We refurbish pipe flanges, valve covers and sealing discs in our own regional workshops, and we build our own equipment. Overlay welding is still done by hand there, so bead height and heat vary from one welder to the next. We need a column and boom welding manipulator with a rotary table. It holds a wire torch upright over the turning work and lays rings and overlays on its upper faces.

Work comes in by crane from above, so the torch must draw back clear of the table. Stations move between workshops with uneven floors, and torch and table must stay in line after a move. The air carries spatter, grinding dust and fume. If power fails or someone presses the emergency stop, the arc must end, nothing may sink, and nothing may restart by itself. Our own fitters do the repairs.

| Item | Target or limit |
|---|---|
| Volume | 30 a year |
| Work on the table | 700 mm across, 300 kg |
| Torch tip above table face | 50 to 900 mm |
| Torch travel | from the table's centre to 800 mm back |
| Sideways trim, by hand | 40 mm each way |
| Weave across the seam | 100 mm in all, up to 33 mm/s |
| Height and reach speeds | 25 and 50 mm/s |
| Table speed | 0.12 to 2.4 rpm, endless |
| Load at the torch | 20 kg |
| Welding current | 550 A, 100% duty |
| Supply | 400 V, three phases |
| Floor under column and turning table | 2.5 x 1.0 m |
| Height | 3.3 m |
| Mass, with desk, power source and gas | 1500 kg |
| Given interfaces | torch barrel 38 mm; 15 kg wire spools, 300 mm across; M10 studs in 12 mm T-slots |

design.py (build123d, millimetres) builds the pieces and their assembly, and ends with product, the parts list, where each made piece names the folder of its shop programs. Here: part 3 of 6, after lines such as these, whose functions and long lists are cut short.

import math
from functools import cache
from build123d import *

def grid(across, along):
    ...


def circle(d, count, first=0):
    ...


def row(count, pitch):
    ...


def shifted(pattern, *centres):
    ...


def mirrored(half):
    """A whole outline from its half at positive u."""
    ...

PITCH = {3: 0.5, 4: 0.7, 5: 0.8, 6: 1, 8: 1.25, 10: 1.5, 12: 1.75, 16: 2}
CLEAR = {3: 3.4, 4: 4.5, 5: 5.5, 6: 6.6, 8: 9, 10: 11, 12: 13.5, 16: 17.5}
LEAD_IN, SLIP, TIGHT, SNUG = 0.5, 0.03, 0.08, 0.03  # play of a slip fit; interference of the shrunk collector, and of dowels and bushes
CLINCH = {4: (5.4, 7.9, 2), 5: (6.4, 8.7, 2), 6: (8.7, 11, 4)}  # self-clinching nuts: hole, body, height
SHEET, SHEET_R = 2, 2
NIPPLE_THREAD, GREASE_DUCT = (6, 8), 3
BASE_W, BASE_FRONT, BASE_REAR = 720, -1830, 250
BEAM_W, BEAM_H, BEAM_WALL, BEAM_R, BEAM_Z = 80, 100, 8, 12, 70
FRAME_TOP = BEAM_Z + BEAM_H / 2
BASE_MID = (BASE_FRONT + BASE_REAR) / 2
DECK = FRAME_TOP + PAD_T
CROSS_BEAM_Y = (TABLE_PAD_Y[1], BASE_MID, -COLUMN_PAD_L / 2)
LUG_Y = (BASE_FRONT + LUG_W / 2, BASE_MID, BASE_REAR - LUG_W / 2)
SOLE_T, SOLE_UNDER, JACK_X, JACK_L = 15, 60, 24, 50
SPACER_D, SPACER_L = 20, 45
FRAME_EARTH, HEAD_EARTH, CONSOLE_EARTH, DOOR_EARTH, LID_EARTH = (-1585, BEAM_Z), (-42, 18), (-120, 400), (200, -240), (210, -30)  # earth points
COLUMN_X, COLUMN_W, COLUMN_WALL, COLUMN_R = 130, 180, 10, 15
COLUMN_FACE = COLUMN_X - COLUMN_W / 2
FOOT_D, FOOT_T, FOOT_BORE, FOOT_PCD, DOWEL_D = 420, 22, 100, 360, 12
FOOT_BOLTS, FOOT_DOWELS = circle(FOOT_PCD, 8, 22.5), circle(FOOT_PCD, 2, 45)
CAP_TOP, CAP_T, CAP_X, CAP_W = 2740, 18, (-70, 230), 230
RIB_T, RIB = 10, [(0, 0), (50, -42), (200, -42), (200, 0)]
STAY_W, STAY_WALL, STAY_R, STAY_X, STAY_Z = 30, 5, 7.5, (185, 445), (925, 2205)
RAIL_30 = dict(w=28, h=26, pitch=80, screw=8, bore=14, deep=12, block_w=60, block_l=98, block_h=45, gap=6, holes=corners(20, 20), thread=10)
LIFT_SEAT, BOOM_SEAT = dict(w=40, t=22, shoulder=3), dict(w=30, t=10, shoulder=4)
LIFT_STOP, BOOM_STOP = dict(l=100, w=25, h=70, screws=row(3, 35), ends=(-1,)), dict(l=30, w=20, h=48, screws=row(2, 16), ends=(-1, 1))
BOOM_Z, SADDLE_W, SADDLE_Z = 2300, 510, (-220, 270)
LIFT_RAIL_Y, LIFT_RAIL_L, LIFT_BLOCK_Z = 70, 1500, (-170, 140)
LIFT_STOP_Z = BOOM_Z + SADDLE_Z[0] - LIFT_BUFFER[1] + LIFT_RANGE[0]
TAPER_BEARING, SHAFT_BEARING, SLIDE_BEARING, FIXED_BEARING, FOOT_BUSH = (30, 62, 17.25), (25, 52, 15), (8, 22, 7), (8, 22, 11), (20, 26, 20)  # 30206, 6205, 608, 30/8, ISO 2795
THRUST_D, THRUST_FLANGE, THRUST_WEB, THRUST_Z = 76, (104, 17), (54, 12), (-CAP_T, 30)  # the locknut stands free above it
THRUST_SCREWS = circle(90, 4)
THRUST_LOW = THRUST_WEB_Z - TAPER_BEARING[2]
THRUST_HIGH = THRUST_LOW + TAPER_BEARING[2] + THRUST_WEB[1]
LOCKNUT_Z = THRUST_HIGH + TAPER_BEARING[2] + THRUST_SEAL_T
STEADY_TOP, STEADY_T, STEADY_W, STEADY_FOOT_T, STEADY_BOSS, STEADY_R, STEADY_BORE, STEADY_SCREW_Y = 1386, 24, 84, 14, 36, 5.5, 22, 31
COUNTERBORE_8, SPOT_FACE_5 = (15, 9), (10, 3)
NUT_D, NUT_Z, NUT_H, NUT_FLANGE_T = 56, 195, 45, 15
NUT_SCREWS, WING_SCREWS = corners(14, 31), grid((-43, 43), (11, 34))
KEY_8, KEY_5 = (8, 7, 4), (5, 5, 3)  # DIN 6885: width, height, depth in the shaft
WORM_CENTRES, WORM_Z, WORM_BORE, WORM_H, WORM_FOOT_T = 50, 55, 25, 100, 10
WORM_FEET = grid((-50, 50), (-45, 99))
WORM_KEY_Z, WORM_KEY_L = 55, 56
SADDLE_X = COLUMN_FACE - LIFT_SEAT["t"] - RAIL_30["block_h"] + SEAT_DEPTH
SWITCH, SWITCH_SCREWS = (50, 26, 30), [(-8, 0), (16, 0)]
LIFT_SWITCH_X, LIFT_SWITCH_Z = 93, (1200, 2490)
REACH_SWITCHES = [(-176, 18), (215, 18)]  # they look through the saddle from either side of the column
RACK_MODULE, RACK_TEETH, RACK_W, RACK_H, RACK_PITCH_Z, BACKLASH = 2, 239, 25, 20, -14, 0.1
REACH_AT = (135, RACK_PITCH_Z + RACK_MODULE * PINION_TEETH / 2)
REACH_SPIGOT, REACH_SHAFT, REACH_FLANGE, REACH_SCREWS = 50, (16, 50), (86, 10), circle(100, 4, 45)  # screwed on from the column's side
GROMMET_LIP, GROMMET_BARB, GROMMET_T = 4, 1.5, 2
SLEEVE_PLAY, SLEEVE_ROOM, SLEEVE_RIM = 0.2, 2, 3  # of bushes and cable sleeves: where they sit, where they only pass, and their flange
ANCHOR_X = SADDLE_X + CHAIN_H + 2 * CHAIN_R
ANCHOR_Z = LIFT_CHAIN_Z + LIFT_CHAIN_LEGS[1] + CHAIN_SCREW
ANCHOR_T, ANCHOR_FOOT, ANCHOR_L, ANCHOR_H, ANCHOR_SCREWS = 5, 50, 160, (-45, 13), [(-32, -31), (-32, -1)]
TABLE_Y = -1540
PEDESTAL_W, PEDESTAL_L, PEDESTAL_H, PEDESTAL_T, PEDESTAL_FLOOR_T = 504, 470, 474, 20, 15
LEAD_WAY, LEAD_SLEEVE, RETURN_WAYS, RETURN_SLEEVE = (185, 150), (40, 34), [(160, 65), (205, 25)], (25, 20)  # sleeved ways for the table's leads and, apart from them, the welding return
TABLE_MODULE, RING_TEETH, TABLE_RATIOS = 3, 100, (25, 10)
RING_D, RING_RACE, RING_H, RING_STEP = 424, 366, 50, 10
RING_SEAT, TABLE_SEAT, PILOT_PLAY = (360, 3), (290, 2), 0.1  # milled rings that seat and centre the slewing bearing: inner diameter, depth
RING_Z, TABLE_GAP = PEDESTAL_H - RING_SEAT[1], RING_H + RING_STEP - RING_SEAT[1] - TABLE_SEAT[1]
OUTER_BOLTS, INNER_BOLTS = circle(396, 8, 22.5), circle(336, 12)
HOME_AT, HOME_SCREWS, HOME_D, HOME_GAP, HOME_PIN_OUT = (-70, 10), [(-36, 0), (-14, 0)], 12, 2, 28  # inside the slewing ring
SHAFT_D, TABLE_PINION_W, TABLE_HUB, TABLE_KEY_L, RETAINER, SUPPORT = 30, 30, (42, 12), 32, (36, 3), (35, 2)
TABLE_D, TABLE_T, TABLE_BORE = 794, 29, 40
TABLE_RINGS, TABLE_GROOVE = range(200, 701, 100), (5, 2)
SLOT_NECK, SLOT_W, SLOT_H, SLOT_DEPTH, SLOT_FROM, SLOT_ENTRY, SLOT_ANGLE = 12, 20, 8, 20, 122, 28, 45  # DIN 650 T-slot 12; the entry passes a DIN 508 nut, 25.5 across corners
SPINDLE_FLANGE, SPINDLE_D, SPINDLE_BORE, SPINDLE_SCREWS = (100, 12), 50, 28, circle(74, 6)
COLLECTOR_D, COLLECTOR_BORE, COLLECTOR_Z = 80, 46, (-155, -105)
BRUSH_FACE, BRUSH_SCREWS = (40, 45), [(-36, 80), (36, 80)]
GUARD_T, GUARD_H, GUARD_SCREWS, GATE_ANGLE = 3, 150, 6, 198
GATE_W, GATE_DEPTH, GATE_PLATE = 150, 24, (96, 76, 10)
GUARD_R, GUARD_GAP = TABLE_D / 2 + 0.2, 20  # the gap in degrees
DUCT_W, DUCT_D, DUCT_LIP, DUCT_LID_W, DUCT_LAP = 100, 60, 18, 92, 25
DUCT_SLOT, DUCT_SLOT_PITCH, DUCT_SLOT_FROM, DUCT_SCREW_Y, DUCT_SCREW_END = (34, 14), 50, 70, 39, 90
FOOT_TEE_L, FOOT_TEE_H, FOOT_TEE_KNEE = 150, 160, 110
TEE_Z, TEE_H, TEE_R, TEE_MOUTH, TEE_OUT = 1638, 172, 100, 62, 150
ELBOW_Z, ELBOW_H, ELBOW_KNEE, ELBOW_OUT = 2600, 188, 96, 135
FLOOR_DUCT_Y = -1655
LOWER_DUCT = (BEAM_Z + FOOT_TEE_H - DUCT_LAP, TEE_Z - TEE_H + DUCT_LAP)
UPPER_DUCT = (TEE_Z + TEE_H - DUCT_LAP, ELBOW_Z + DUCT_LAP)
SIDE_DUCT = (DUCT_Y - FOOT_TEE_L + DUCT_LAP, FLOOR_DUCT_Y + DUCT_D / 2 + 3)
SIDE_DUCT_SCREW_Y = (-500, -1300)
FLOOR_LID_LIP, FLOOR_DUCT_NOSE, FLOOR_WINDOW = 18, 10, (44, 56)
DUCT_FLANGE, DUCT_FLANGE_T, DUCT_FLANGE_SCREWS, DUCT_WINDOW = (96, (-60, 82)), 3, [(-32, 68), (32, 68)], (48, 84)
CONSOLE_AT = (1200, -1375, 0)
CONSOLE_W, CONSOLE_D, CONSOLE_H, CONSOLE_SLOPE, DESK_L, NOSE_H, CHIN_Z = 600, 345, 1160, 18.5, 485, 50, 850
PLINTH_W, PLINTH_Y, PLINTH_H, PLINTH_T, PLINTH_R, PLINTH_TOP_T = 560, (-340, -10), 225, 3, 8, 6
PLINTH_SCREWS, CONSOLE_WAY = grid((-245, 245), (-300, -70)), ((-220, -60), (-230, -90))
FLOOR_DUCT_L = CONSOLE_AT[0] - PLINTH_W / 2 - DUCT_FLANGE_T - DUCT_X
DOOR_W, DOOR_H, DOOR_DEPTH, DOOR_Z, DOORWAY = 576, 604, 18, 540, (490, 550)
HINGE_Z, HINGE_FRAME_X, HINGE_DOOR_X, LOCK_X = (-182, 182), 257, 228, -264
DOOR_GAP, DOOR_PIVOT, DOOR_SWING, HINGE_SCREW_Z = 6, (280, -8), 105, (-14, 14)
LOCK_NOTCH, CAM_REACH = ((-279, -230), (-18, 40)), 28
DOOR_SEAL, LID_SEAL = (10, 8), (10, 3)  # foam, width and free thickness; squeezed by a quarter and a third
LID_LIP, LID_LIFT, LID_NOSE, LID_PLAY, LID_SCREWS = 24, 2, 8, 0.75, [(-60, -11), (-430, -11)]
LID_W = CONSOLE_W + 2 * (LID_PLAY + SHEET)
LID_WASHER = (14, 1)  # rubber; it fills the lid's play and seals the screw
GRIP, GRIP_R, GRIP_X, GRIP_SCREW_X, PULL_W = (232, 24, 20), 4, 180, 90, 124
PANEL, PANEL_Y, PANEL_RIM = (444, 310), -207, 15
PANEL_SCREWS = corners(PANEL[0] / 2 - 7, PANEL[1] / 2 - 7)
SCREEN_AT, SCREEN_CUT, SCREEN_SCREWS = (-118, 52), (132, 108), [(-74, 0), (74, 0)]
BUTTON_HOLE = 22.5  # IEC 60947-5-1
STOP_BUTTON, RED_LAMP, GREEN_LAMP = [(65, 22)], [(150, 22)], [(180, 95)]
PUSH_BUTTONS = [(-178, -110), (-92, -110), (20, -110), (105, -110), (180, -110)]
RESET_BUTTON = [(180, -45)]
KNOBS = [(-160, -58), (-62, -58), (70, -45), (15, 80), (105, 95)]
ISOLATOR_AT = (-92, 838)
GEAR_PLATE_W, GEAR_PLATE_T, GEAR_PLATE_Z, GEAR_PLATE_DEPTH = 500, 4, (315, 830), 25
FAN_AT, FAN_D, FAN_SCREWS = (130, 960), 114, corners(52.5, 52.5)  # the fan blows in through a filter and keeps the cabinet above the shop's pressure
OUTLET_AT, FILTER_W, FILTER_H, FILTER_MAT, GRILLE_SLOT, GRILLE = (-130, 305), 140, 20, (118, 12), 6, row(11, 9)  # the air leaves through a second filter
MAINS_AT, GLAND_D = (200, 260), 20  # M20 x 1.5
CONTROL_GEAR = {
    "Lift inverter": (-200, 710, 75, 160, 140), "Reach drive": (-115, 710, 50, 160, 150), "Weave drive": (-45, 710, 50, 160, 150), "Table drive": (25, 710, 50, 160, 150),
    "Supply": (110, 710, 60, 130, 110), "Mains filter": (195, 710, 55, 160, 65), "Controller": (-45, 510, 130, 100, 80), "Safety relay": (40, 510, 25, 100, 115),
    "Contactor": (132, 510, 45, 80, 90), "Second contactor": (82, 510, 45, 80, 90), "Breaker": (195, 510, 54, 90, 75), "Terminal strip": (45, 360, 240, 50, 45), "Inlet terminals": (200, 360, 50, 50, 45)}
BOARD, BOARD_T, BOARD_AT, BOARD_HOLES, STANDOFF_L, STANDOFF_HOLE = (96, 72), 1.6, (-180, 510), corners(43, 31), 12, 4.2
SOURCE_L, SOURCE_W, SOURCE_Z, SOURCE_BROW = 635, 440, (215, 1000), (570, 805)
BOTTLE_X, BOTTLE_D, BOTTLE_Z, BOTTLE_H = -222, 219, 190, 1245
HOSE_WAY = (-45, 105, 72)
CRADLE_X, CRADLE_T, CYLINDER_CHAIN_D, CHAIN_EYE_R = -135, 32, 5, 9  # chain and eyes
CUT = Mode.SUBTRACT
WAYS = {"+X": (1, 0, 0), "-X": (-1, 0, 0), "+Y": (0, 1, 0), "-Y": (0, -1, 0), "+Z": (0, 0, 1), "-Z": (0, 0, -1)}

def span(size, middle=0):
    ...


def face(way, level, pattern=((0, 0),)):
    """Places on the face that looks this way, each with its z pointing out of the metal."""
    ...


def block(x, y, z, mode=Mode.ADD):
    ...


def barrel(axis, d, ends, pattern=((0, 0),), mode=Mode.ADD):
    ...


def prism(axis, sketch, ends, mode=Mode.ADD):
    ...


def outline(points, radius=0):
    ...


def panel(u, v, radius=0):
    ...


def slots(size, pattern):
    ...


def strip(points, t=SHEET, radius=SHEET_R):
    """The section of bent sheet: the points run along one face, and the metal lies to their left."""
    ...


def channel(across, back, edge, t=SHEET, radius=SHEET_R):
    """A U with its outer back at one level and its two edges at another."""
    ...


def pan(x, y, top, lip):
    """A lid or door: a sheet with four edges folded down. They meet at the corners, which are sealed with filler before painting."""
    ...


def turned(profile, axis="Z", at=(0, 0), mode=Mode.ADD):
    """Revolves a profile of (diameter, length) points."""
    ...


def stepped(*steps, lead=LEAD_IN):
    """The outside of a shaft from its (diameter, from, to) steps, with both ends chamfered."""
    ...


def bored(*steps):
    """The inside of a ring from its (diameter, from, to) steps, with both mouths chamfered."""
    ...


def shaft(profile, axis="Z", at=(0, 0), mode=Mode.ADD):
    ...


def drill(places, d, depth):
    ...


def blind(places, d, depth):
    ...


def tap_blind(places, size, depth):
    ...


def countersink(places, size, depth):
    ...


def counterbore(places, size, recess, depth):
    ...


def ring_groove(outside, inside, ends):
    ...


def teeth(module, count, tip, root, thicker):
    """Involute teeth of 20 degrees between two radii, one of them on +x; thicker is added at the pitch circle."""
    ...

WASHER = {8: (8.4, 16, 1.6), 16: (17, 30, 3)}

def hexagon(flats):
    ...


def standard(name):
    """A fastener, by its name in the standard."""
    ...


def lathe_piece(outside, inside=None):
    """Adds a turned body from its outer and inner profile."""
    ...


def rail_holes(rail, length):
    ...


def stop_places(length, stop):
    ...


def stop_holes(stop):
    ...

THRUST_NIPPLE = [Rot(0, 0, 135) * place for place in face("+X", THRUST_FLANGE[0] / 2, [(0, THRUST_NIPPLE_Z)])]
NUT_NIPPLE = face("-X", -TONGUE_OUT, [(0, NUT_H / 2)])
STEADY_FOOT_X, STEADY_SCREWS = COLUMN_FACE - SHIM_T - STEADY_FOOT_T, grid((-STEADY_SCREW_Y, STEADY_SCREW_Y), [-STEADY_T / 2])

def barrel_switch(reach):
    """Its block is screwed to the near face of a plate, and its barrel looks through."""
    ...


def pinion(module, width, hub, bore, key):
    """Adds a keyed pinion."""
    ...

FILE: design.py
def make_table_pinion():
    with BuildPart() as part:
        pinion(TABLE_MODULE, TABLE_PINION_W, TABLE_HUB, SHAFT_BEARING[0], KEY_8)
    return part.part


def make_support_washer():
    with BuildPart() as part:
        barrel("Z", SUPPORT[0], (0, SUPPORT[1]))
        drill(face("+Z", SUPPORT[1]), SHAFT_BEARING[0] + 0.1, SUPPORT[1])
    return part.part


def make_retainer():
    with BuildPart() as part:
        barrel("Z", RETAINER[0], (0, RETAINER[1]))
        drill(face("+Z", RETAINER[1]), CLEAR[8], RETAINER[1])
    return part.part


def race(play):
    """The parting between the rings, with the ball track as a ridge."""
    middle = (RING_H + RING_STEP) / 2
    return [(RING_RACE + play, middle - 9), (RING_RACE + 14 + play, middle), (RING_RACE + play, middle + 9)]


def make_slewing_outer_ring():
    with BuildPart() as part:
        turned([(RING_RACE + 0.2, 0), *race(0.2), (RING_RACE + 0.2, RING_H), *stepped((RING_D, 0, RING_H), lead=1)[::-1]])
        drill(face("-Z", 0, OUTER_BOLTS), 10, 20)
    return part.part


def make_slewing_inner_ring():
    pitch, top = TABLE_MODULE * RING_TEETH / 2, RING_STEP + RING_H
    with BuildPart() as part:
        shaft([(RING_RACE, RING_STEP), *race(0), (RING_RACE, top)])
        prism("Z", teeth(TABLE_MODULE, RING_TEETH, pitch + 1.25 * TABLE_MODULE, pitch - 0.8 * TABLE_MODULE, 2 * BACKLASH), (RING_STEP, top), CUT)
        counterbore(face("-Z", RING_STEP, INNER_BOLTS), 8, COUNTERBORE_8, RING_H)
    return part.part


def guard_screws(radius):
    return [Rot(0, 0, 360 * k / GUARD_SCREWS) * face("+X", radius, [(0, TABLE_T / 2)])[0] for k in range(GUARD_SCREWS)]


HOME_PIN_D, HOME_PIN = 10, circle(2 * math.hypot(*HOME_AT), 1, 90)


def make_home_switch():
    return barrel_switch(PEDESTAL_T + TABLE_GAP - HOME_PIN_OUT)


def make_table():
    floor, (groove_w, groove_h) = TABLE_T - SLOT_DEPTH, TABLE_GROOVE
    with BuildPart() as slot:
        barrel("Z", SLOT_ENTRY, (floor, TABLE_T), [(SLOT_FROM, 0)])
        block((SLOT_FROM, TABLE_D / 2), span(SLOT_NECK), (floor, TABLE_T))
        block((SLOT_FROM, TABLE_D / 2), span(SLOT_W), (floor, floor + SLOT_H))
    with BuildPart() as part:
        barrel("Z", TABLE_D, (0, TABLE_T))
        drill(face("+Z", TABLE_T), TABLE_BORE, TABLE_T)
        for d in TABLE_RINGS:
            ring_groove(d + groove_w, d - groove_w, (TABLE_T - groove_h, TABLE_T))
        ring_groove(RING_RACE + PILOT_PLAY, TABLE_SEAT[0], (0, TABLE_SEAT[1]))
        with PolarLocations(0, 4, SLOT_ANGLE):
            add(slot.part, mode=CUT)
        countersink(face("+Z", TABLE_T, SPINDLE_SCREWS), 8, TABLE_T)
        tap_blind(face("-Z", TABLE_SEAT[1], INNER_BOLTS), 8, 16)
        tap_blind(guard_screws(TABLE_D / 2), 6, 11)
        blind(face("-Z", 0, HOME_PIN), HOME_PIN_D - SNUG, 13)
    return part.part


def spindle_profile():
    low, (flange_d, flange_t) = COLLECTOR_Z[0] - 5, SPINDLE_FLANGE
    outside = stepped((COLLECTOR_BORE + TIGHT, low, COLLECTOR_Z[1]), (SPINDLE_D, COLLECTOR_Z[1], -flange_t), (flange_d, -flange_t, 0), (TABLE_BORE - SLIP, 0, TABLE_T))
    return outside, [(SPINDLE_BORE, low), (SPINDLE_BORE, TABLE_T)]


def make_spindle():
    with BuildPart() as part:
        lathe_piece(*spindle_profile())
        drill(face("+Z", 0, SPINDLE_SCREWS), 8, SPINDLE_FLANGE[1])
    return part.part


def collector_profile():
    height = COLLECTOR_Z[1] - COLLECTOR_Z[0]
    return stepped((COLLECTOR_D, 0, height)), bored((COLLECTOR_BORE, 0, height))


def make_collector():
    with BuildPart() as part:
        lathe_piece(*collector_profile())
    return part.part


BRUSH_Z = sum(COLLECTOR_Z) / 2 + TABLE_GAP + PEDESTAL_T


def make_brush_holder():
    width, height = BRUSH_FACE
    with BuildPart() as part:
        prism("Z", panel(span(92), (62, 98), 5), (-8, 0))
        block(span(width + 14), (48, 112), (BRUSH_Z - height / 2 - 7, -8))
        block(span(width + 0.1), (48, 84), span(height + 0.1, BRUSH_Z), CUT)
        barrel("Y", 24, (112, 130), [(0, BRUSH_Z)])
        drill(face("+Z", 0, BRUSH_SCREWS), CLEAR[6], 8)
    return part.part


def make_brush():
    width, height = BRUSH_FACE
    with BuildPart() as part:
        block(span(width), (30, 84), span(height, BRUSH_Z))
        barrel("Z", COLLECTOR_D, span(height, BRUSH_Z), mode=CUT)
    return part.part


def make_guard():
    with BuildPart() as part:
        section = Rot(0, 0, GATE_ANGLE + GUARD_GAP / 2) * Plane.XZ.location * panel((GUARD_R, GUARD_R + GUARD_T), (0, GUARD_H))
        revolve(section, Axis.Z, 360 - GUARD_GAP)
        drill(guard_screws(GUARD_R + GUARD_T), CLEAR[6], GUARD_T + 1)
    return part.part


GATE_X = math.sqrt((GUARD_R + GUARD_T) ** 2 - (GATE_W / 2 - GUARD_T) ** 2)


def make_gate():
    with BuildPart() as part:
        prism("Z", strip([(0, -GATE_W / 2), (GATE_DEPTH, -GATE_W / 2), (GATE_DEPTH, GATE_W / 2), (0, GATE_W / 2)], GUARD_T, GUARD_T), (0, GUARD_H))
    return part.part


def make_gate_plate():
    width, height, above = GATE_PLATE
    with BuildPart() as part:
        prism("X", panel(span(width), (above, above + height), 2), (0, GUARD_T))
    return part.part


# ---------------------------------------------------------------- cable ducts: along z, the back at x = 0, the lid toward +x
def lid_screws(length):
    return grid((-DUCT_SCREW_Y, DUCT_SCREW_Y), (DUCT_SCREW_END, length - DUCT_SCREW_END))


def trough(length, stay=None):
    """Adds a slotted trough; stay is where a screw holds its +y flank."""
    half, lip = DUCT_W / 2, DUCT_W / 2 - DUCT_LIP
    levels = range(DUCT_SLOT_FROM, int(length) - DUCT_LAP - 15, DUCT_SLOT_PITCH)
    prism("Z", strip([(DUCT_D, lip), (DUCT_D, half), (0, half), (0, -half), (DUCT_D, -half), (DUCT_D, -lip)]), (0, length))
    prism("Y", slots(DUCT_SLOT, grid([DUCT_D / 2], levels)), (-half, -half + SHEET), CUT)
    prism("Y", slots(DUCT_SLOT, grid([DUCT_D / 2], [z for z in levels if z != stay])), (half - SHEET, half), CUT)
    drill(face("+X", DUCT_D, lid_screws(length)), CLINCH[4][0], SHEET)
    if stay:
        drill(face("+Y", half, [(DUCT_D / 2, stay)]), CLEAR[5], SHEET)


def make_lower_trough():
    with BuildPart() as part:
        trough(LOWER_DUCT[1] - LOWER_DUCT[0], STAY_Z[0] - LOWER_DUCT[0])
    return part.part


def make_upper_trough():
    with BuildPart() as part:
        trough(UPPER_DUCT[1] - UPPER_DUCT[0], STAY_Z[1] - UPPER_DUCT[0])
    return part.part


def make_side_trough():
    with BuildPart() as part:
        trough(SIDE_DUCT[0] - SIDE_DUCT[1])
        drill(face("-X", 0, [(0, SIDE_DUCT[0] - y) for y in SIDE_DUCT_SCREW_Y]), CLEAR[8], SHEET)
        drill(face("-X", 0, [(0, SIDE_DUCT[0] - TABLE_Y - LEAD_WAY[1])]), LEAD_SLEEVE[0] + SLEEVE_PLAY, SHEET)
    return part.part


def duct_lid(length, ends=(DUCT_LAP + 1, DUCT_LAP + 1)):
    with BuildPart() as part:
        prism("X", panel(span(DUCT_LID_W), (ends[0], length - ends[1]), 2), (DUCT_D, DUCT_D + SHEET))
        drill(face("-X", DUCT_D, lid_screws(length)), CLEAR[4], SHEET)
    return part.part


def make_lower_lid():
    return duct_lid(LOWER_DUCT[1] - LOWER_DUCT[0])


def make_upper_lid():
    return duct_lid(UPPER_DUCT[1] - UPPER_DUCT[0])


def make_side_lid():
    return duct_lid(SIDE_DUCT[0] - SIDE_DUCT[1], (DUCT_LAP + 1, SHEET + 1))


def foot_flank_line():
    edge = DUCT_W / 2 + SHEET
    return [(edge, FOOT_TEE_H), (edge, FOOT_TEE_KNEE), (FOOT_TEE_KNEE, edge), (FOOT_TEE_L, edge)]


def make_foot_cheek():
    with BuildPart() as part:
        prism("X", outline(mirrored([*foot_flank_line(), (FOOT_TEE_L, -DUCT_W / 2 - SHEET)])), (0, SHEET))
    return part.part


def make_foot_flank():
    with BuildPart() as part:
        prism("X", strip(foot_flank_line()[::-1]), (0, DUCT_D))
    return part.part


def make_foot_bottom():
    with BuildPart() as part:
        block((0, DUCT_D), span(2 * FOOT_TEE_L), (-SHEET, 0))
    return part.part


def tee_flank_line():
    return [(-SHEET, TEE_H), (-SHEET, TEE_MOUTH / 2 + SHEET), (-TEE_OUT, TEE_MOUTH / 2 + SHEET)]


def make_tee_cheek():
    half = [(DUCT_D + SHEET, TEE_H), *tee_flank_line()]
    with BuildPart() as part:
        prism("Y", outline([*half, *[(x, -z) for x, z in half[::-1]]]), (0, SHEET))
        fillet([e for e in part.edges().filter_by(Axis.Y) if abs(e.center().X + SHEET) < 0.1 and abs(e.center().Z) < TEE_H - 1], TEE_R)
    return part.part


def make_tee_flank():
    with BuildPart() as part:
        prism("Y", strip(tee_flank_line(), radius=TEE_R), span(DUCT_W))
    return part.part


def make_tee_back():
    with BuildPart() as part:
        block((0, SHEET), span(DUCT_W), span(2 * TEE_H))
    return part.part


def elbow_lines():
    """The outer and the inner face of the elbow, from the trough to the mouth."""
    back, top, knee = DUCT_D + SHEET, ELBOW_H, ELBOW_KNEE
    under, inner_knee = top - DUCT_D - 2 * SHEET, knee - 38
    return [(back, 0), (back, top - knee), (back - knee, top), (-ELBOW_OUT, top)], [(-SHEET, 0), (-SHEET, under - inner_knee), (-SHEET - inner_knee, under), (-ELBOW_OUT, under)]


def make_elbow_cheek():
    outer, inner = elbow_lines()
    with BuildPart() as part:
        prism("Y", outline([*outer, *inner[::-1]]), (0, SHEET))
    return part.part


def make_elbow_back():
    with BuildPart() as part:
        prism("Y", strip(elbow_lines()[0]), span(DUCT_W))
    return part.part


def make_elbow_throat():
    with BuildPart() as part:
        prism("Y", strip(elbow_lines()[1][::-1]), span(DUCT_W))
    return part.part


FLOOR_LID_SCREWS = grid((110, FLOOR_DUCT_L - 60), [DUCT_W / 2 - 9])


def make_floor_duct():
    # Front and bottom; the back is welded on, since the brake can't fold so deep a U
    front, bottom = -DUCT_D / 2, -DUCT_W / 2
    with BuildPart() as part:
        prism("X", strip([(front, DUCT_W / 2 - SHEET), (front, bottom), (DUCT_D / 2 - SHEET, bottom)]), (-FLOOR_DUCT_NOSE, FLOOR_DUCT_L))
        drill(face("-Y", front, FLOOR_LID_SCREWS), CLINCH[4][0], SHEET)
    return part.part


def make_floor_duct_back():
    sheet = (DUCT_D / 2 - SHEET, DUCT_D / 2)
    with BuildPart() as part:
        block((-FLOOR_DUCT_NOSE, FLOOR_DUCT_L), sheet, (-DUCT_W / 2, DUCT_W / 2 - SHEET))
        prism("Y", panel(span(FLOOR_WINDOW[0], DUCT_D / 2), span(FLOOR_WINDOW[1]), 5), sheet, CUT)
        barrel("Y", CLINCH[4][0], sheet, FLOOR_LID_SCREWS, CUT)
    return part.part

def make_floor_lid():
    top = DUCT_W / 2 + SHEET
    with BuildPart() as part:
        prism("X", channel(span(DUCT_D + 2 * SHEET), top, top - FLOOR_LID_LIP), (-FLOOR_DUCT_NOSE, FLOOR_DUCT_L - 5))
        barrel("Y", CLEAR[4], span(DUCT_D + 2 * SHEET), FLOOR_LID_SCREWS, CUT)
    return part.part


def make_floor_duct_end():
    with BuildPart() as part:
        prism("X", panel(span(DUCT_D - 2 * SHEET), span(DUCT_W - 2 * SHEET), SHEET_R), (0, SHEET))
        drill(face("+X", SHEET), CLEAR[8], SHEET)
    return part.part


def make_floor_duct_flange():
    with BuildPart() as part:
        prism("X", panel(span(DUCT_FLANGE[0]), DUCT_FLANGE[1], 4), (0, DUCT_FLANGE_T))
        prism("X", panel(span(DUCT_WINDOW[0]), span(DUCT_WINDOW[1]), 5), (0, DUCT_FLANGE_T), CUT)
        drill(face("-X", 0, DUCT_FLANGE_SCREWS), CLEAR[6], DUCT_FLANGE_T)
    return part.part


# ---------------------------------------------------------------- console
DESK = Pos(0, 0, CONSOLE_H) * Rot(CONSOLE_SLOPE, 0, 0)
CONSOLE_INSIDE = span(CONSOLE_W - 2 * SHEET)
CONTROLS = STOP_BUTTON + RED_LAMP + GREEN_LAMP + PUSH_BUTTONS + RESET_BUTTON + KNOBS


def on_desk(y, z):
    spot = (DESK * Pos(0, y, z)).position
    return spot.Y, spot.Z


def console_front_line():
    return [on_desk(-DESK_L, 0), on_desk(-DESK_L, -NOSE_H), (-CONSOLE_D, CHIN_Z), (-CONSOLE_D, PLINTH_H + SHEET)]


def make_plinth():
    (front, rear), half, duct = PLINTH_Y, PLINTH_W / 2, (FLOOR_DUCT_Y - CONSOLE_AT[1], BEAM_Z)
    with BuildPart() as part:
        prism("Z", channel(span(PLINTH_W), front, rear, PLINTH_T, PLINTH_R), (0, PLINTH_H - PLINTH_TOP_T))
        prism("X", panel(span(DUCT_WINDOW[0], duct[0]), span(DUCT_WINDOW[1], duct[1]), 5), (-half, -half + PLINTH_T), CUT)
        drill(face("-X", -half, shifted(DUCT_FLANGE_SCREWS, duct)), CLINCH[6][0], PLINTH_T)
    return part.part


def make_plinth_back():
    with BuildPart() as part:
        block(span(PLINTH_W - 2 * PLINTH_T), (-PLINTH_T, 0), (0, PLINTH_H - PLINTH_TOP_T))
    return part.part


def make_plinth_top():
    with BuildPart() as part:
        prism("Z", panel(span(PLINTH_W), PLINTH_Y, PLINTH_R + PLINTH_T), (-PLINTH_TOP_T, 0))
        prism("Z", panel(span(PLINTH_W - 110), (PLINTH_Y[0] + 55, PLINTH_Y[1] - 55), 10), (-PLINTH_TOP_T, 0), CUT)
        drill(face("+Z", 0, PLINTH_SCREWS), 6, PLINTH_TOP_T)
    return part.part


def make_console_floor():
    with BuildPart() as part:
        block(CONSOLE_INSIDE, (-CONSOLE_D, 0), (0, SHEET))
        prism("Z", panel(*CONSOLE_WAY, 10), (0, SHEET), CUT)
        drill(face("+Z", SHEET, PLINTH_SCREWS), CLEAR[6], SHEET)
    return part.part


def make_edge_guard():
    grown = lambda by: panel(*[(low - by, high + by) for low, high in CONSOLE_WAY], 10 + by)
    with BuildPart() as part:
        prism("Z", grown(GROMMET_LIP), (-GROMMET_T, 0))
        prism("Z", grown(0), (0, SHEET))
        prism("Z", grown(GROMMET_LIP), (SHEET, SHEET + GROMMET_T))
        prism("Z", grown(-GROMMET_T), (-GROMMET_T, SHEET + GROMMET_T), CUT)
    return part.part


def make_console_left():
    with BuildPart() as part:
        prism("X", outline([(0, PLINTH_H), (0, CONSOLE_H), *console_front_line()[:3], (-CONSOLE_D, PLINTH_H)]), span(SHEET))
        barrel("X", CLINCH[4][0], span(SHEET), [on_desk(*spot) for spot in LID_SCREWS], CUT)
    return part.part


def make_console_right():
    with BuildPart() as part:
        add(make_console_left())
        barrel("X", BUTTON_HOLE, span(SHEET), [ISOLATOR_AT], CUT)
    return part.part


def make_console_back():
    sheet = (-SHEET, 0)
    with BuildPart() as part:
        block(CONSOLE_INSIDE, sheet, (PLINTH_H + SHEET, CONSOLE_H - SHEET * math.tan(math.radians(CONSOLE_SLOPE))))
        barrel("Y", FAN_D, sheet, [FAN_AT, OUTLET_AT], CUT)
        barrel("Y", CLEAR[4], sheet, shifted(FAN_SCREWS, FAN_AT), CUT)
        barrel("Y", CLINCH[4][0], sheet, shifted(FAN_SCREWS, OUTLET_AT), CUT)
        barrel("Y", GLAND_D + 0.5, sheet, [MAINS_AT], CUT)
    return part.part


def make_filter():
    with BuildPart() as part:
        prism("Z", panel(span(FILTER_W), span(FILTER_W), 8), (0, FILTER_H))
        barrel("Z", FILTER_MAT[0], (0, FILTER_H - 3), mode=CUT)
        for y in GRILLE:
            prism("Z", slots((round(math.sqrt(FAN_D ** 2 - 4 * y ** 2)), GRILLE_SLOT), [(0, y)]), (0, FILTER_H), CUT)
        drill(face("+Z", FILTER_H, FAN_SCREWS), CLEAR[4], FILTER_H)
    return part.part


def make_filter_mat():
    with BuildPart() as part:
        barrel("Z", FILTER_MAT[0], (0, FILTER_MAT[1]))
    return part.part


def seal_frame(x, y, size):
    """A closed loop of foam strip, from its outer edges."""
    width, t = size
    with BuildPart() as part:
        block(x, y, (0, t))
        block((x[0] + width, x[1] - width), (y[0] + width, y[1] - width), (0, t), CUT)
    return part.part


def make_door_seal():
    """Stuck on the cabinet's front, under the rim of the door."""
    beyond = DOOR_SEAL[0] - SHEET - 1
    return seal_frame(span(DOOR_W + 2 * beyond), span(DOOR_H + 2 * beyond), DOOR_SEAL)


def make_lid_seal():
    """Stuck under the lid, over the top edges of the four walls."""
    return seal_frame(span(CONSOLE_W), (-DESK_L - 4, 0), LID_SEAL)


def make_console_front():
    sheet = (-CONSOLE_D, -CONSOLE_D + SHEET)
    with BuildPart() as part:
        prism("X", strip(console_front_line()), CONSOLE_INSIDE)
        prism("Y", panel(span(DOORWAY[0]), span(DOORWAY[1], DOOR_Z), 10), sheet, CUT)
        barrel("Y", CLEAR[5], sheet, [(HINGE_FRAME_X, DOOR_Z + z + s) for z in HINGE_Z for s in HINGE_SCREW_Z], CUT)
        prism("Y", panel(LOCK_NOTCH[0], [DOOR_Z + z for z in LOCK_NOTCH[1]], 5), sheet, CUT)
    return part.part


def gear_screws(name):
    x, z, w, h, d = CONTROL_GEAR[name]
    return [(x, z - h / 2 - 7), (x, z + h / 2 + 7)]


def make_gear_plate():
    front = (-GEAR_PLATE_DEPTH, -GEAR_PLATE_DEPTH + GEAR_PLATE_T)
    with BuildPart() as part:
        prism("Z", channel(span(GEAR_PLATE_W), -GEAR_PLATE_DEPTH, -SHEET, GEAR_PLATE_T, GEAR_PLATE_T), GEAR_PLATE_Z)
        barrel("Y", 4, front, [spot for name in CONTROL_GEAR for spot in gear_screws(name)], CUT)
        barrel("Y", CLINCH[5][0], front, [CONSOLE_EARTH], CUT)
        barrel("Y", STANDOFF_HOLE, front, shifted(BOARD_HOLES, BOARD_AT), CUT)
    return part.part


def make_door():
    """Lies flat, with its face at z = 0."""
    with BuildPart() as part:
        pan(span(DOOR_W), span(DOOR_H), 0, DOOR_DEPTH)
        drill(face("+Z", 0, [(HINGE_DOOR_X, z + s) for z in HINGE_Z for s in HINGE_SCREW_Z]), CLEAR[5], SHEET)
        drill(face("+Z", 0, [(LOCK_X, 0)]), BUTTON_HOLE, SHEET)
        drill(face("+Z", 0, [DOOR_EARTH]), 5, SHEET)
    return part.part


CABINET_FACE = -DOOR_DEPTH - DOOR_GAP  # seen from the door


def make_hinge():
    """The leaf on the cabinet: a foot, and an arm round which the door's edge swings."""
    x, z = DOOR_PIVOT
    with BuildPart() as part:
        block(span(18, HINGE_FRAME_X), span(48), (CABINET_FACE, CABINET_FACE + 9))
        block(span(12, HINGE_FRAME_X), span(18), (CABINET_FACE, z + 2.5))
        block((HINGE_FRAME_X, x), span(18), span(5, z))
        barrel("Y", 10, span(18), [DOOR_PIVOT])
        barrel("Y", 5.1, span(18), [DOOR_PIVOT], CUT)
        drill(face("-Z", CABINET_FACE, grid([HINGE_FRAME_X], HINGE_SCREW_Z)), 5, 9)
    return part.part


def make_hinge_leaf():
    x, z = DOOR_PIVOT
    with BuildPart() as part:
        block(span(20, HINGE_DOOR_X), span(48), (-SHEET - 9, -SHEET))
        for side in (-1, 1):
            block((HINGE_DOOR_X, x), (side * 9.1, side * 24), (z, -SHEET))
            barrel("Y", 10, (side * 9.1, side * 24), [DOOR_PIVOT])
        barrel("Y", 5, span(48), [DOOR_PIVOT])
        drill(face("+Z", -SHEET, grid([HINGE_DOOR_X], HINGE_SCREW_Z)), 5, 9)
    return part.part


def neck(length=14):
    """Adds the M22 neck by which a control stands in its panel."""
    barrel("Z", 22, (-length, 0))


LOCK_CAM_Z = CABINET_FACE - SHEET  # the cam's face lies behind the cabinet's front


def make_door_lock():
    with BuildPart() as part:
        prism("Z", panel(span(30), (-40, 75), 6), (0, 8))
        neck(18)
        barrel("Z", 14.1, (-18, 8), mode=CUT)
    return part.part


def make_lock_handle():
    with BuildPart() as part:
        prism("Z", panel(span(18), (-9, 68), 4), (8.1, 14))
        shaft([(18, LOCK_CAM_Z), (18, -18.1), (14, -18.1), (14, 8.1)])
        block(span(8), span(8), (LOCK_CAM_Z - 2.8, LOCK_CAM_Z))
        drill(face("-Z", LOCK_CAM_Z - 2.8), 5, 10)
    return part.part


def make_lock_nut():
    with BuildPart() as part:
        prism("Z", hexagon(27), (-5, 0))
        drill(face("+Z", 0), 22, 5)
    return part.part


def make_lock_cam():
    with BuildPart() as part:
        barrel("Z", 20, (-3, 0))
        prism("X", outline(mirrored([(9, -3), (9, -1.5), (4, 0)])), (-CAM_REACH, 0))  # a ramp on each edge
        block(span(8.1), span(8.1), (-3, 0), CUT)
    return part.part


LID_FRONT, LID_TOP = -DESK_L - LID_NOSE - SHEET, LID_LIFT + SHEET
GRIP_Z = LID_TOP - 14
GRIP_SCREWS = grid([s * GRIP_X + t * GRIP_SCREW_X for s in (-1, 1) for t in (-1, 1)] + [-40, 40], [GRIP_Z])


def make_lid():
    with BuildPart() as part:
        pan(span(LID_W), (LID_FRONT, SHEET + 1), LID_TOP, LID_LIP)
        prism("Z", panel(span(PANEL[0] - 2 * PANEL_RIM), span(PANEL[1] - 2 * PANEL_RIM, PANEL_Y), 6), (LID_LIFT, LID_TOP), CUT)
        drill(face("+Z", LID_TOP, shifted(PANEL_SCREWS, (0, PANEL_Y))), CLINCH[4][0], SHEET)
        drill(face("+Z", LID_TOP, [LID_EARTH]), 5, SHEET)
        barrel("X", CLEAR[4], span(LID_W), LID_SCREWS, CUT)
        drill(face("-Y", LID_FRONT, GRIP_SCREWS), CLEAR[4], SHEET)
    return part.part


def make_lid_washer():
    with BuildPart() as part:
        barrel("Z", LID_WASHER[0], (0, LID_WASHER[1]))
        drill(face("+Z", LID_WASHER[1]), CLEAR[4], LID_WASHER[1])
    return part.part


def make_grip():
    with BuildPart() as part:
        prism("X", panel((-GRIP[1], 0), span(GRIP[2]), GRIP_R), span(GRIP[0]))
        tap_blind(face("+Y", 0, grid((-GRIP_SCREW_X, GRIP_SCREW_X), [0])), 4, 10)
    return part.part


def make_desk_pull():
    with BuildPart() as part:
        prism("X", panel((-GRIP[1] - 2, 0), span(GRIP[2] + 6), 3), span(PULL_W))
        block(span(PULL_W - 30), (-GRIP[1] - 2, -GRIP[1] + 4), span(12), CUT)
        drill(face("+Y", 0, grid((-40, 40), [0])), 4, 10)
    return part.part


def make_panel():
    with BuildPart() as part:
        prism("Z", panel(span(PANEL[0]), span(PANEL[1]), 4), (0, SHEET))
        prism("Z", panel(span(SCREEN_CUT[0], SCREEN_AT[0]), span(SCREEN_CUT[1], SCREEN_AT[1]), 2), (0, SHEET), CUT)
        drill(face("+Z", SHEET, CONTROLS), BUTTON_HOLE, SHEET)
        drill(face("+Z", SHEET, PANEL_SCREWS + shifted(SCREEN_SCREWS, SCREEN_AT)), CLEAR[4], SHEET)
    return part.part


def make_screen():
    with BuildPart() as part:
        prism("Z", panel(span(162), span(134), 5), (0, 9))
        prism("Z", panel(span(SCREEN_CUT[0] - 2), span(SCREEN_CUT[1] - 2), 2), (-34, 0))
        block(span(134), span(110), (7, 9), CUT)
        drill(face("-Z", 0, SCREEN_SCREWS), 4, 7)
    return part.part


def make_screen_glass():
    with BuildPart() as part:
        block(span(134), span(110), (7, 8.5))
    return part.part


def make_stop_button():
    with BuildPart() as part:
        shaft([(30, 0), (30, 10), (20, 10), (20, 18), (40, 18), (40, 26), (30, 31)])
        neck()
    return part.part


def lamp():
    with BuildPart() as part:
        shaft([(30, 0), (30, 6), (26, 6), (26, 12), (18, 16)])
        neck()
    return part.part


def make_red_lamp():
    return lamp()


def make_green_lamp():
    return lamp()


def make_push_button():
    with BuildPart() as part:
        shaft([(30, 0), (30, 9), (28, 11), (23, 11), (23, 13)])
        neck()
    return part.part


def make_knob():
    with BuildPart() as part:
        shaft([(30, 0), (30, 8), (26, 12)])
        prism("Z", panel(span(7), span(28), 2), (8, 24))
        neck()
    return part.part


def contact_block(width, depth):
    with BuildPart() as part:
        prism("Z", panel(span(width), span(width + 8), 3), (-depth, 0))
        drill(face("+Z", 0), 22, 14)
    return part.part


def make_contact_block():
    return contact_block(30, 42)


def make_isolator_knob():
    with BuildPart() as part:
        prism("Z", panel(span(66), span(66), 4), (0, 8))
        prism("Z", panel(span(12), span(44), 3), (8, 24))
        neck()
    return part.part


def make_isolator():
    return contact_block(52, 70)


def make_mains_gland():
    with BuildPart() as part:
        prism("Z", hexagon(24), (0, 7))
        shaft([(GLAND_D, -9), (GLAND_D, 0), (23, 0), (23, 22), (17, 28)])
        barrel("Z", 12, (-9, 28), mode=CUT)
    return part.part


def make_gland_nut():
    with BuildPart() as part:
        prism("Z", hexagon(26), (-6, 0))
        drill(face("+Z", 0), GLAND_D, 6)
    return part.part


def make_mains_plug():
    """IEC 60309, 16 A, five poles."""
    with BuildPart() as part:
        shaft([(24, 0), (38, 22), (58, 40), (58, 92), (64, 92), (64, 98), (55.5, 98), (55.5, 135)], "X")
        barrel("X", 50, (100, 135), mode=CUT)
        barrel("X", 5, (100, 132), circle(26.5, 5))
    return part.part


def make_fan():
    with BuildPart() as part:
        prism("Z", panel(span(120), span(120), 6), (0, 25))
        barrel("Z", FAN_D, (0, 25), mode=CUT)
        barrel("Z", 44, (0, 23))
        for turn in (0, 60, 120):
            Box(FAN_D + 2, 3, 20, rotation=(0, 0, turn), align=(Align.CENTER, Align.CENTER, Align.MIN))
        drill(face("-Z", 0, FAN_SCREWS), 4, 10)
    return part.part


def control_gear(name):
    """A unit on the gear plate, with its back at y = 0 and a terminal row above and below."""
    x, z, w, h, d = CONTROL_GEAR[name]
    with BuildPart() as part:
        block(span(w), (-d, 0), span(h))
        block(span(min(w, 24)), (-3, 0), span(h + 28))
        for side in (-1, 1):
            block(span(w - 6), (-d, -d + 14), span(14, side * (h / 2 - 7)), CUT)
        drill(face("+Y", 0, [(0, level - z) for _, level in gear_screws(name)]), CLEAR[4], 3)
    return part.part


def make_relay_board():
    with BuildPart() as part:
        block(span(BOARD[0]), span(BOARD[1]), (0, BOARD_T))
        drill(face("+Z", BOARD_T, BOARD_HOLES), 3.2, BOARD_T)
    return part.part


# ---------------------------------------------------------------- power source and gas
SOURCE_WHEEL, SOURCE_AXLE, CASTOR, HANDLE_Y = (-232, 105, 210), 402, (472, 170, 150), 195
SOURCE_EYES = grid((70, 545), (-195, 195))


def make_power_source():
    (low, top), half = SOURCE_Z, SOURCE_W / 2
    with BuildPart() as part:
        prism("Y", outline([(0, low), (SOURCE_L, low), (SOURCE_L, SOURCE_BROW[1]), (SOURCE_BROW[0], top), (0, top)]), span(SOURCE_W))
        prism("Z", outline([(0, -half), (0, half), (-85, half), (CRADLE_X, half - 60), (CRADLE_X, 60 - half), (-85, -half)]), (top - CRADLE_T, top))
        barrel("Z", BOTTLE_D + 0.4, (top - CRADLE_T, top), [(BOTTLE_X, 0)], CUT)
        barrel("Z", HOSE_WAY[2], (top - CRADLE_T, top), [HOSE_WAY[:2]], CUT)
        block((-340, 160), span(300), (BOTTLE_Z - 40, BOTTLE_Z))
        block((0, SOURCE_L - 30), span(SOURCE_W - 30), (BOTTLE_Z, low))
        block(span(60, SOURCE_WHEEL[0]), span(300), (SOURCE_WHEEL[1] - 20, BOTTLE_Z))
        barrel("Y", 20, span(SOURCE_AXLE), [SOURCE_WHEEL[:2]])
        with Locations(*face("-X", 0, grid(row(9, 42), [490 + s for s in row(11, 46)]))):
            Box(32, 32, 16, mode=CUT)  # air outlet
        with Locations(*face("+X", SOURCE_L, grid([-105 + s for s in row(4, 48)], [500 + s for s in row(12, 44)]))):
            Box(34, 34, 16, mode=CUT)  # air inlet
    return part.part


def make_source_panel():
    (low, top), rim = SOURCE_Z, 32
    with BuildPart() as part:
        prism("Y", outline([(rim, low + rim), (SOURCE_L - 22, low + rim), (SOURCE_L - 22, SOURCE_BROW[1] - 8), (SOURCE_BROW[0] - 14, top - 46), (rim, top - 46)], 4), span(3))
    return part.part


def make_source_handle():
    foot, knee, head = (60, 0, 220), (60, 0, SOURCE_BROW[1]), (-3, 0, SOURCE_Z[1] - 5)
    brow = Vector(SOURCE_BROW[0] - SOURCE_L, 0, SOURCE_Z[1] - SOURCE_BROW[1])
    with BuildPart() as part:
        with BuildLine() as path:
            FilletPolyline(foot, knee, head, radius=60)
        with BuildSketch(Plane(foot)):
            Circle(16)
        sweep(path=path.line)
        barrel("X", 26, (0, 60), [(0, 285), (0, 645)])
        barrel("Z", 40, (SOURCE_BROW[1] - 30, SOURCE_BROW[1] - 14), [knee[:2]])  # the collar at the knee
        with Locations(Plane(Vector(0, 0, SOURCE_BROW[1]) + brow * 0.25, z_dir=brow.rotate(Axis.Y, 90))):
            Cylinder(13, 56, align=(Align.CENTER, Align.CENTER, Align.MIN))
    return part.part


def make_source_eye():
    with BuildPart() as part:
        barrel("Z", 22, (0, 8))
        with Locations((0, 0, 24)):
            Torus(15, 4.5, rotation=(90, 0, 0))
    return part.part


CHAIN_LOOP_R, CHAIN_EYE_X = (BOTTLE_D + CYLINDER_CHAIN_D) / 2 + 0.2, CRADLE_X - CHAIN_EYE_R - CYLINDER_CHAIN_D


def make_cradle_eye():
    with BuildPart() as part:
        Torus(CHAIN_EYE_R, CYLINDER_CHAIN_D / 2, rotation=(90, 0, 0))
        barrel("X", 2 * CYLINDER_CHAIN_D, (CHAIN_EYE_R - 1, CHAIN_EYE_R + CYLINDER_CHAIN_D))
    return part.part


def make_cylinder_chain():
    radius, ring = CHAIN_LOOP_R, CHAIN_EYE_X - BOTTLE_X - 2 * CHAIN_EYE_R + CYLINDER_CHAIN_D + 0.1
    end = ring - CHAIN_EYE_R
    with BuildPart() as part:
        with BuildLine() as path:
            Line((end, radius), (0, radius))
            ThreePointArc((0, radius), (-radius, 0), (0, -radius))
            Line((0, -radius), (end, -radius))
        with BuildSketch(Plane((end, radius, 0), z_dir=WAYS["-X"])):
            Circle(CYLINDER_CHAIN_D / 2)
        sweep(path=path.line)
        with Locations((ring, radius), (ring, -radius)):
            Torus(CHAIN_EYE_R, CYLINDER_CHAIN_D / 2 - 0.3)
    return part.part


def make_source_socket():
    with BuildPart() as part:
        turned([(0, 0), (44, 0), (44, 8), (34, 8), (34, 22), (16, 22), (16, 6), (0, 6)], "X")
    return part.part


def make_source_plug():
    with BuildPart() as part:
        shaft([(92, 0), (92, 10), (74, 10), (74, 42), (50, 50)], "X")
    return part.part


def wheel(d, width):
    with BuildPart() as part:
        half = [(20, width / 2), (44, width / 2), (50, width / 2 - 6), (d - 50, width / 2 - 6), (d - 44, width / 2), (d - 14, width / 2), (d, width / 2 - 8)]
        turned([*half, *[(a, -b) for a, b in half[::-1]]], "Y")
    return part.part


def make_source_wheel():
    return wheel(SOURCE_WHEEL[2], 46)


def make_wheel_cap():
    with BuildPart() as part:
        shaft([(36, 0), (36, 4), (26, 8)])
    return part.part


def make_castor_wheel():
    return wheel(CASTOR[2], 40)


def make_castor_fork():
    top = BOTTLE_Z - CASTOR[2] / 2
    with BuildPart() as part:
        prism("Y", outline([(-18, -16), (18, -16), (84, top - 20), (84, top), (4, top)], 3), span(52))
        block((-30, 90), span(42), (-20, top - 20), CUT)
        barrel("Y", 20, span(58))
    return part.part


def make_gas_cylinder():
    radius, shoulder = BOTTLE_D / 2, BOTTLE_H - BOTTLE_D / 2
    with BuildPart() as part:
        shaft([(BOTTLE_D - 16, 0), (BOTTLE_D, 10), (BOTTLE_D, shoulder)])
        with Locations((0, 0, shoulder)):
            Sphere(radius, arc_size1=0, align=(Align.CENTER, Align.CENTER, Align.MIN))
        shaft([(BOTTLE_D - 2, shoulder - 5), (BOTTLE_D + 3, shoulder - 3), (BOTTLE_D + 3, shoulder + 1), (BOTTLE_D - 2, shoulder + 3)])  # the shoulder's seam
        shaft([(74, BOTTLE_H - 20), (74, BOTTLE_H + 26), (84, BOTTLE_H + 26), (84, BOTTLE_H + 42), (50, BOTTLE_H + 48)])
    return part.part


VALVE_Z = BOTTLE_H + 82


def make_gas_valve():
    with BuildPart() as part:
        shaft([(32, BOTTLE_H + 48), (32, VALVE_Z + 20), (12, VALVE_Z + 20), (12, VALVE_Z + 30)])
        barrel("Y", 21.8, (0, 42), [(0, VALVE_Z)])  # DIN 477 no. 6 outlet
    return part.part


def make_valve_wheel():
    with BuildPart() as part:
        shaft([(54, 0), (54, 12), (30, 18)])
        barrel("Z", 12, (0, 18), circle(60, 6), CUT)
    return part.part


GAUGES = [(0, 105, 58), (22, 172, 58)]


def make_regulator():
    with BuildPart() as part:
        shaft([(32, 26), (32, 52), (16, 52), (16, 118), (52, 118), (52, 168), (30, 186), (10, 186), (10, 212)], "Y")
        barrel("Y", 21.8, (26, 42), mode=CUT)
        barrel("X", 7, span(56), [(208, 0)])
        barrel("Z", 14, (-62, 0), [(0, 143)])
        barrel("X", 14, (0, GAUGES[1][0] + 8), [(GAUGES[1][1], 0)])
        for x, y, z in GAUGES:
            barrel("Z", 12, (0, z - 32), [(x, y)])
    return part.part


def make_gauge():
    with BuildPart() as part:
        turned([(0, -14), (64, -14), (64, 14), (56, 14), (56, 11), (0, 11)], "X")
    return part.part


# ---------------------------------------------------------------- parts list: what each piece is, and where its copies stand
PIECES, PLACES = {}, {}
S235, DC01, C45, ALU = "mild steel S235", "steel DC01", "steel C45", "aluminium 6061-T6"
GREY, DARK, LIGHT, YELLOW, CREAM = "#58585b paint", "#3c3c3f paint", "#d3d3d6 paint", "#e4df22 paint", "#efe383 paint"
BLACK, BRIGHT, OILED, ANODISED = "black plastic", "steel", "blackened steel", "aluminium"


def made(name, material, finish, *places):
    PIECES[name], PLACES[name] = {"folder": name.lower().replace(" ", "_"), "material": material, "finish": finish}, places


def bought(name, what, grams, finish, *places, material="steel", **more):
    PIECES[name], PLACES[name] = {"bought": what, "grams": grams, "material": material, "finish": finish, **more}, places


def stock(name, what, *places):
    PIECES[name], PLACES[name] = {"bought": what}, places


def on(frames, places):
    return [a * b for a in (frames if isinstance(frames, list) else [frames]) for b in places]


def frame(origin, x_way, z_way):
    return Plane(origin, x_dir=WAYS[x_way], z_dir=WAYS[z_way]).location


def threads(places, d, depth, pitch=None, male=False):
    return [{"male": male, "d": d, "pitch": pitch or PITCH[d], "from": list(p.position), "to": list((p * Pos(0, 0, -depth)).position)} for p in places]


def copies(name, piece=None):
    return [place * (piece or standard(PIECES[name]["bought"])) for place in PLACES[name]]


HALF_TURN, QUARTERS = [Rot(0, 0, 0), Rot(0, 0, 180)], [Rot(0, 0, 90 * k) for k in range(4)]

# Base
LUGS = [Pos(0, y, 0) * turn * Pos(BASE_W / 2, 0, 0) for turn in HALF_TURN for y in LUG_Y]
COLUMN_AT, PEDESTAL_AT = Pos(COLUMN_X, 0, DECK), Pos(0, TABLE_Y, DECK)
made("Left beam", S235, GREY, Pos((BEAM_W - BASE_W) / 2, BASE_MID, BEAM_Z))
made("Right beam", S235, GREY, Pos((BASE_W - BEAM_W) / 2, BASE_MID, BEAM_Z))
made("End beam", S235, GREY, Pos(0, BASE_FRONT + BEAM_W / 2, BEAM_Z), Pos(0, BASE_REAR - BEAM_W / 2, BEAM_Z))
made("Cross beam", S235, GREY, *[Pos(0, y, BEAM_Z) for y in CROSS_BEAM_Y])
made("Lug", S235, CREAM, *on(LUGS, [Pos(0, 0, BEAM_Z)]))
made("Sole", S235, DARK, *on(LUGS, [Pos(0, 0, BEAM_Z - BEAM_H / 2)]))
made("Column pad", S235, DARK, COLUMN_AT)
made("Table pad", S235, DARK, PEDESTAL_AT)
made("Deck", S235, DARK, Pos(0, (CROSS_BEAM_Y[0] + CROSS_BEAM_Y[2]) / 2, FRAME_TOP))
stock("Levelling nut", "ISO4032 M16", *on(LUGS, [Pos(JACK_X, 0, BEAM_Z - BEAM_H / 2)]))
stock("Levelling screw", f"ISO4017 M16x{JACK_L}", *on(LUGS, [Pos(JACK_X, 0, JACK_L)]))

# Column
CAP_AT, GEARBOX_AT, STEADY_AT = Pos(0, 0, CAP_TOP), Pos(0, 0, CAP_TOP + SPACER_L), Pos(0, 0, STEADY_TOP)
LIFT_SEAT_X = COLUMN_FACE - LIFT_SEAT["t"]
LIFT_RAILS = [frame((LIFT_SEAT_X, y, LIFT_STOP_Z + LIFT_RAIL_L / 2), "+Z", "-X") for y in (LIFT_RAIL_Y, -LIFT_RAIL_Y)]
LIFT_STOPS = on(LIFT_RAILS, [Pos(*spot) for spot in stop_places(LIFT_RAIL_L, LIFT_STOP)])
LIFT_SWITCHES = [frame((LIFT_SWITCH_X, -COLUMN_W / 2, z), "+X", "-Y") for z in LIFT_SWITCH_Z]
ANCHOR_AT = Pos(ANCHOR_X, -COLUMN_W / 2, ANCHOR_Z)
made("Column foot", S235, DARK, COLUMN_AT)
made("Column", S235, GREY, COLUMN_AT * Pos(0, 0, FOOT_T))
made("Gusset", S235, GREY, *[COLUMN_AT * turn * Pos(COLUMN_W / 2, 0, FOOT_T) for turn in QUARTERS])
made("Cap", S235, GREY, CAP_AT)
made("Cap rib", S235, GREY, *[CAP_AT * Pos(0, s * (COLUMN_W + RIB_T) / 2, -CAP_T) for s in (-1, 1)])
made("Stay", S235, GREY, *[Pos(STAY_X[0], -(COLUMN_W + STAY_W) / 2, z) for z in STAY_Z])
made("Lift seat", S235, LIGHT, *LIFT_RAILS)
stock("Foot washer", "ISO7089 M16", *on(COLUMN_AT, face("+Z", FOOT_T, FOOT_BOLTS)))
stock("Foot bolt", "ISO4017 M16x45", *on(COLUMN_AT, face("+Z", FOOT_T + WASHER[16][2], FOOT_BOLTS)))
stock("Foot dowel", "ISO2338 12x40", *on(COLUMN_AT, face("+Z", FOOT_T - 40, FOOT_DOWELS)))
bought("Lift rail", f"profile rail HGR30, {LIFT_RAIL_L} long", 6700, BRIGHT, *LIFT_RAILS)
stock("Lift rail screw", "ISO4762 M8x30", *on(LIFT_RAILS, face("+Z", RAIL_30["h"] - RAIL_30["deep"], rail_holes(RAIL_30, LIFT_RAIL_L))))
made("Lift stop", C45, "zinc steel", *LIFT_STOPS)
stock("Lift stop screw", "ISO4762 M8x90", *on(LIFT_STOPS, face("+Z", LIFT_STOP["h"], stop_holes(LIFT_STOP))))
bought("Lift switch", "inductive limit switch 24 V PNP NC, end sensing, range 8", 90, "#c9c9b8 plastic", *LIFT_SWITCHES, material="PBT-GF30")
stock("Lift switch screw", "ISO4762 M4x30", *on(LIFT_SWITCHES, face("+Z", 20, SWITCH_SCREWS)))
made("Chain anchor", S235, LIGHT, ANCHOR_AT)
stock("Anchor screw", "ISO4762 M6x16", *on(ANCHOR_AT, face("-Y", -ANCHOR_T, ANCHOR_SCREWS)))

# Lift drive
NUT_AT = Pos(0, 0, BOOM_Z + NUT_Z)
THRUST_BEARINGS = [CAP_AT * Pos(0, 0, THRUST_LOW), CAP_AT * Pos(0, 0, THRUST_HIGH + TAPER_BEARING[2]) * Rot(180, 0, 0)]
SCREW_SET = "lead screw set Tr40x7 with bronze working and backup nut, ends machined"
LIFT_DRIVE = "worm gearbox size 50, 10:1, with brake motor 400 V 0.75 kW, 24 V brake and multi-turn encoder"  # ordered with its base plate
bought("Lift screw", SCREW_SET, 12000, "#4f9fd0 steel", CAP_AT, threads=threads(face("+Z", LOCKNUT_Z + 10), 30, 11, 1.5, True))
bought("Lift nut", SCREW_SET, 950, "bronze", NUT_AT, material="phosphor bronze")
bought("Backup nut", SCREW_SET, 430, "bronze", NUT_AT * Pos(0, 0, -NUT_FLANGE_T), material="phosphor bronze")
made("Nut housing", C45, "zinc steel", NUT_AT)
stock("Nut screw", "ISO4762 M6x25", *on(NUT_AT, face("-Z", -NUT_FLANGE_T, NUT_SCREWS)))
bought("Nut shim", "laminated shim 2, slotted, peeled to bring the nut in line with the screw", 9, BRIGHT, *[NUT_AT * Pos(0, side * WING_SCREWS[-1][0], 0) for side in (-1, 1)])
made("Steady", C45, OILED, STEADY_AT)
bought("Steady shim", "laminated shim 2, peeled to bring the steady in line", 27, BRIGHT, STEADY_AT)
bought("Steady bush", "sintered bronze bush 20x26x20, oil-filled", 29, "bronze", STEADY_AT, material="sintered bronze")
stock("Steady screw", "ISO4762 M8x25", *on(STEADY_AT, face("-X", STEADY_FOOT_X, STEADY_SCREWS)))
made("Thrust housing", C45, OILED, CAP_AT)
bought("Thrust cone", "taper roller bearing 30206", 150, BRIGHT, *THRUST_BEARINGS)
bought("Thrust cup", "taper roller bearing 30206", 80, BRIGHT, *THRUST_BEARINGS)
bought("Thrust seal", "steel sealing ring for bearing 30206, Nilos AV", 6, "zinc steel", *THRUST_BEARINGS)
bought("Grease nipple", "grease nipple DIN 71412 A M6", 3, "zinc steel", *on(CAP_AT, THRUST_NIPPLE), *on(NUT_AT, NUT_NIPPLE), threads=threads(face("+Z", 0), NIPPLE_THREAD[0], 5.5, male=True))
bought("Locknut", "locknut KM6 M30x1.5, self-locking", 45, BRIGHT, CAP_AT * Pos(0, 0, LOCKNUT_Z), threads=threads(face("+Z", 7), 30, 7, 1.5))
stock("Thrust screw", "ISO4762 M6x25", *on(CAP_AT, face("+Z", THRUST_FLANGE[1], THRUST_SCREWS)))
bought("Lift key", "parallel key DIN 6885 A 8x7x56", 24, BRIGHT, GEARBOX_AT * Pos(0, 0, WORM_KEY_Z))
bought("Lift gearbox", LIFT_DRIVE, 2600, DARK, GEARBOX_AT, material="aluminium A380")
bought("Lift wheel", LIFT_DRIVE, 1100, "bronze", GEARBOX_AT)
bought("Lift stator", LIFT_DRIVE, 6200, "#1f5a24 paint", GEARBOX_AT, material="aluminium A380")
bought("Lift rotor", LIFT_DRIVE, 2400, BRIGHT, GEARBOX_AT)
bought("Lift brake", LIFT_DRIVE, 1500, OILED, GEARBOX_AT)
bought("Lift encoder", LIFT_DRIVE, 250, ANODISED, GEARBOX_AT, material=ALU)
bought("Lift cowl", LIFT_DRIVE, 450, GREY, GEARBOX_AT)
stock("Gearbox screw", "ISO4762 M8x70", *on(GEARBOX_AT, face("+Z", WORM_FOOT_T, WORM_FEET)))

# Saddle
SADDLE_AT = Pos(SADDLE_X, 0, BOOM_Z)
REACH_DRIVE_AT = SADDLE_AT * Pos(0, *REACH_AT)
REACH_AXLE = REACH_DRIVE_AT * frame((0, 0, 0), "+Y", "+X")
REACH_PINION_AT = REACH_AXLE * Pos(0, 0, -REACH_SHAFT[1])
REACH_SWITCH_PLACES = [SADDLE_AT * frame((0, *spot), "+Z", "-X") for spot in REACH_SWITCHES]
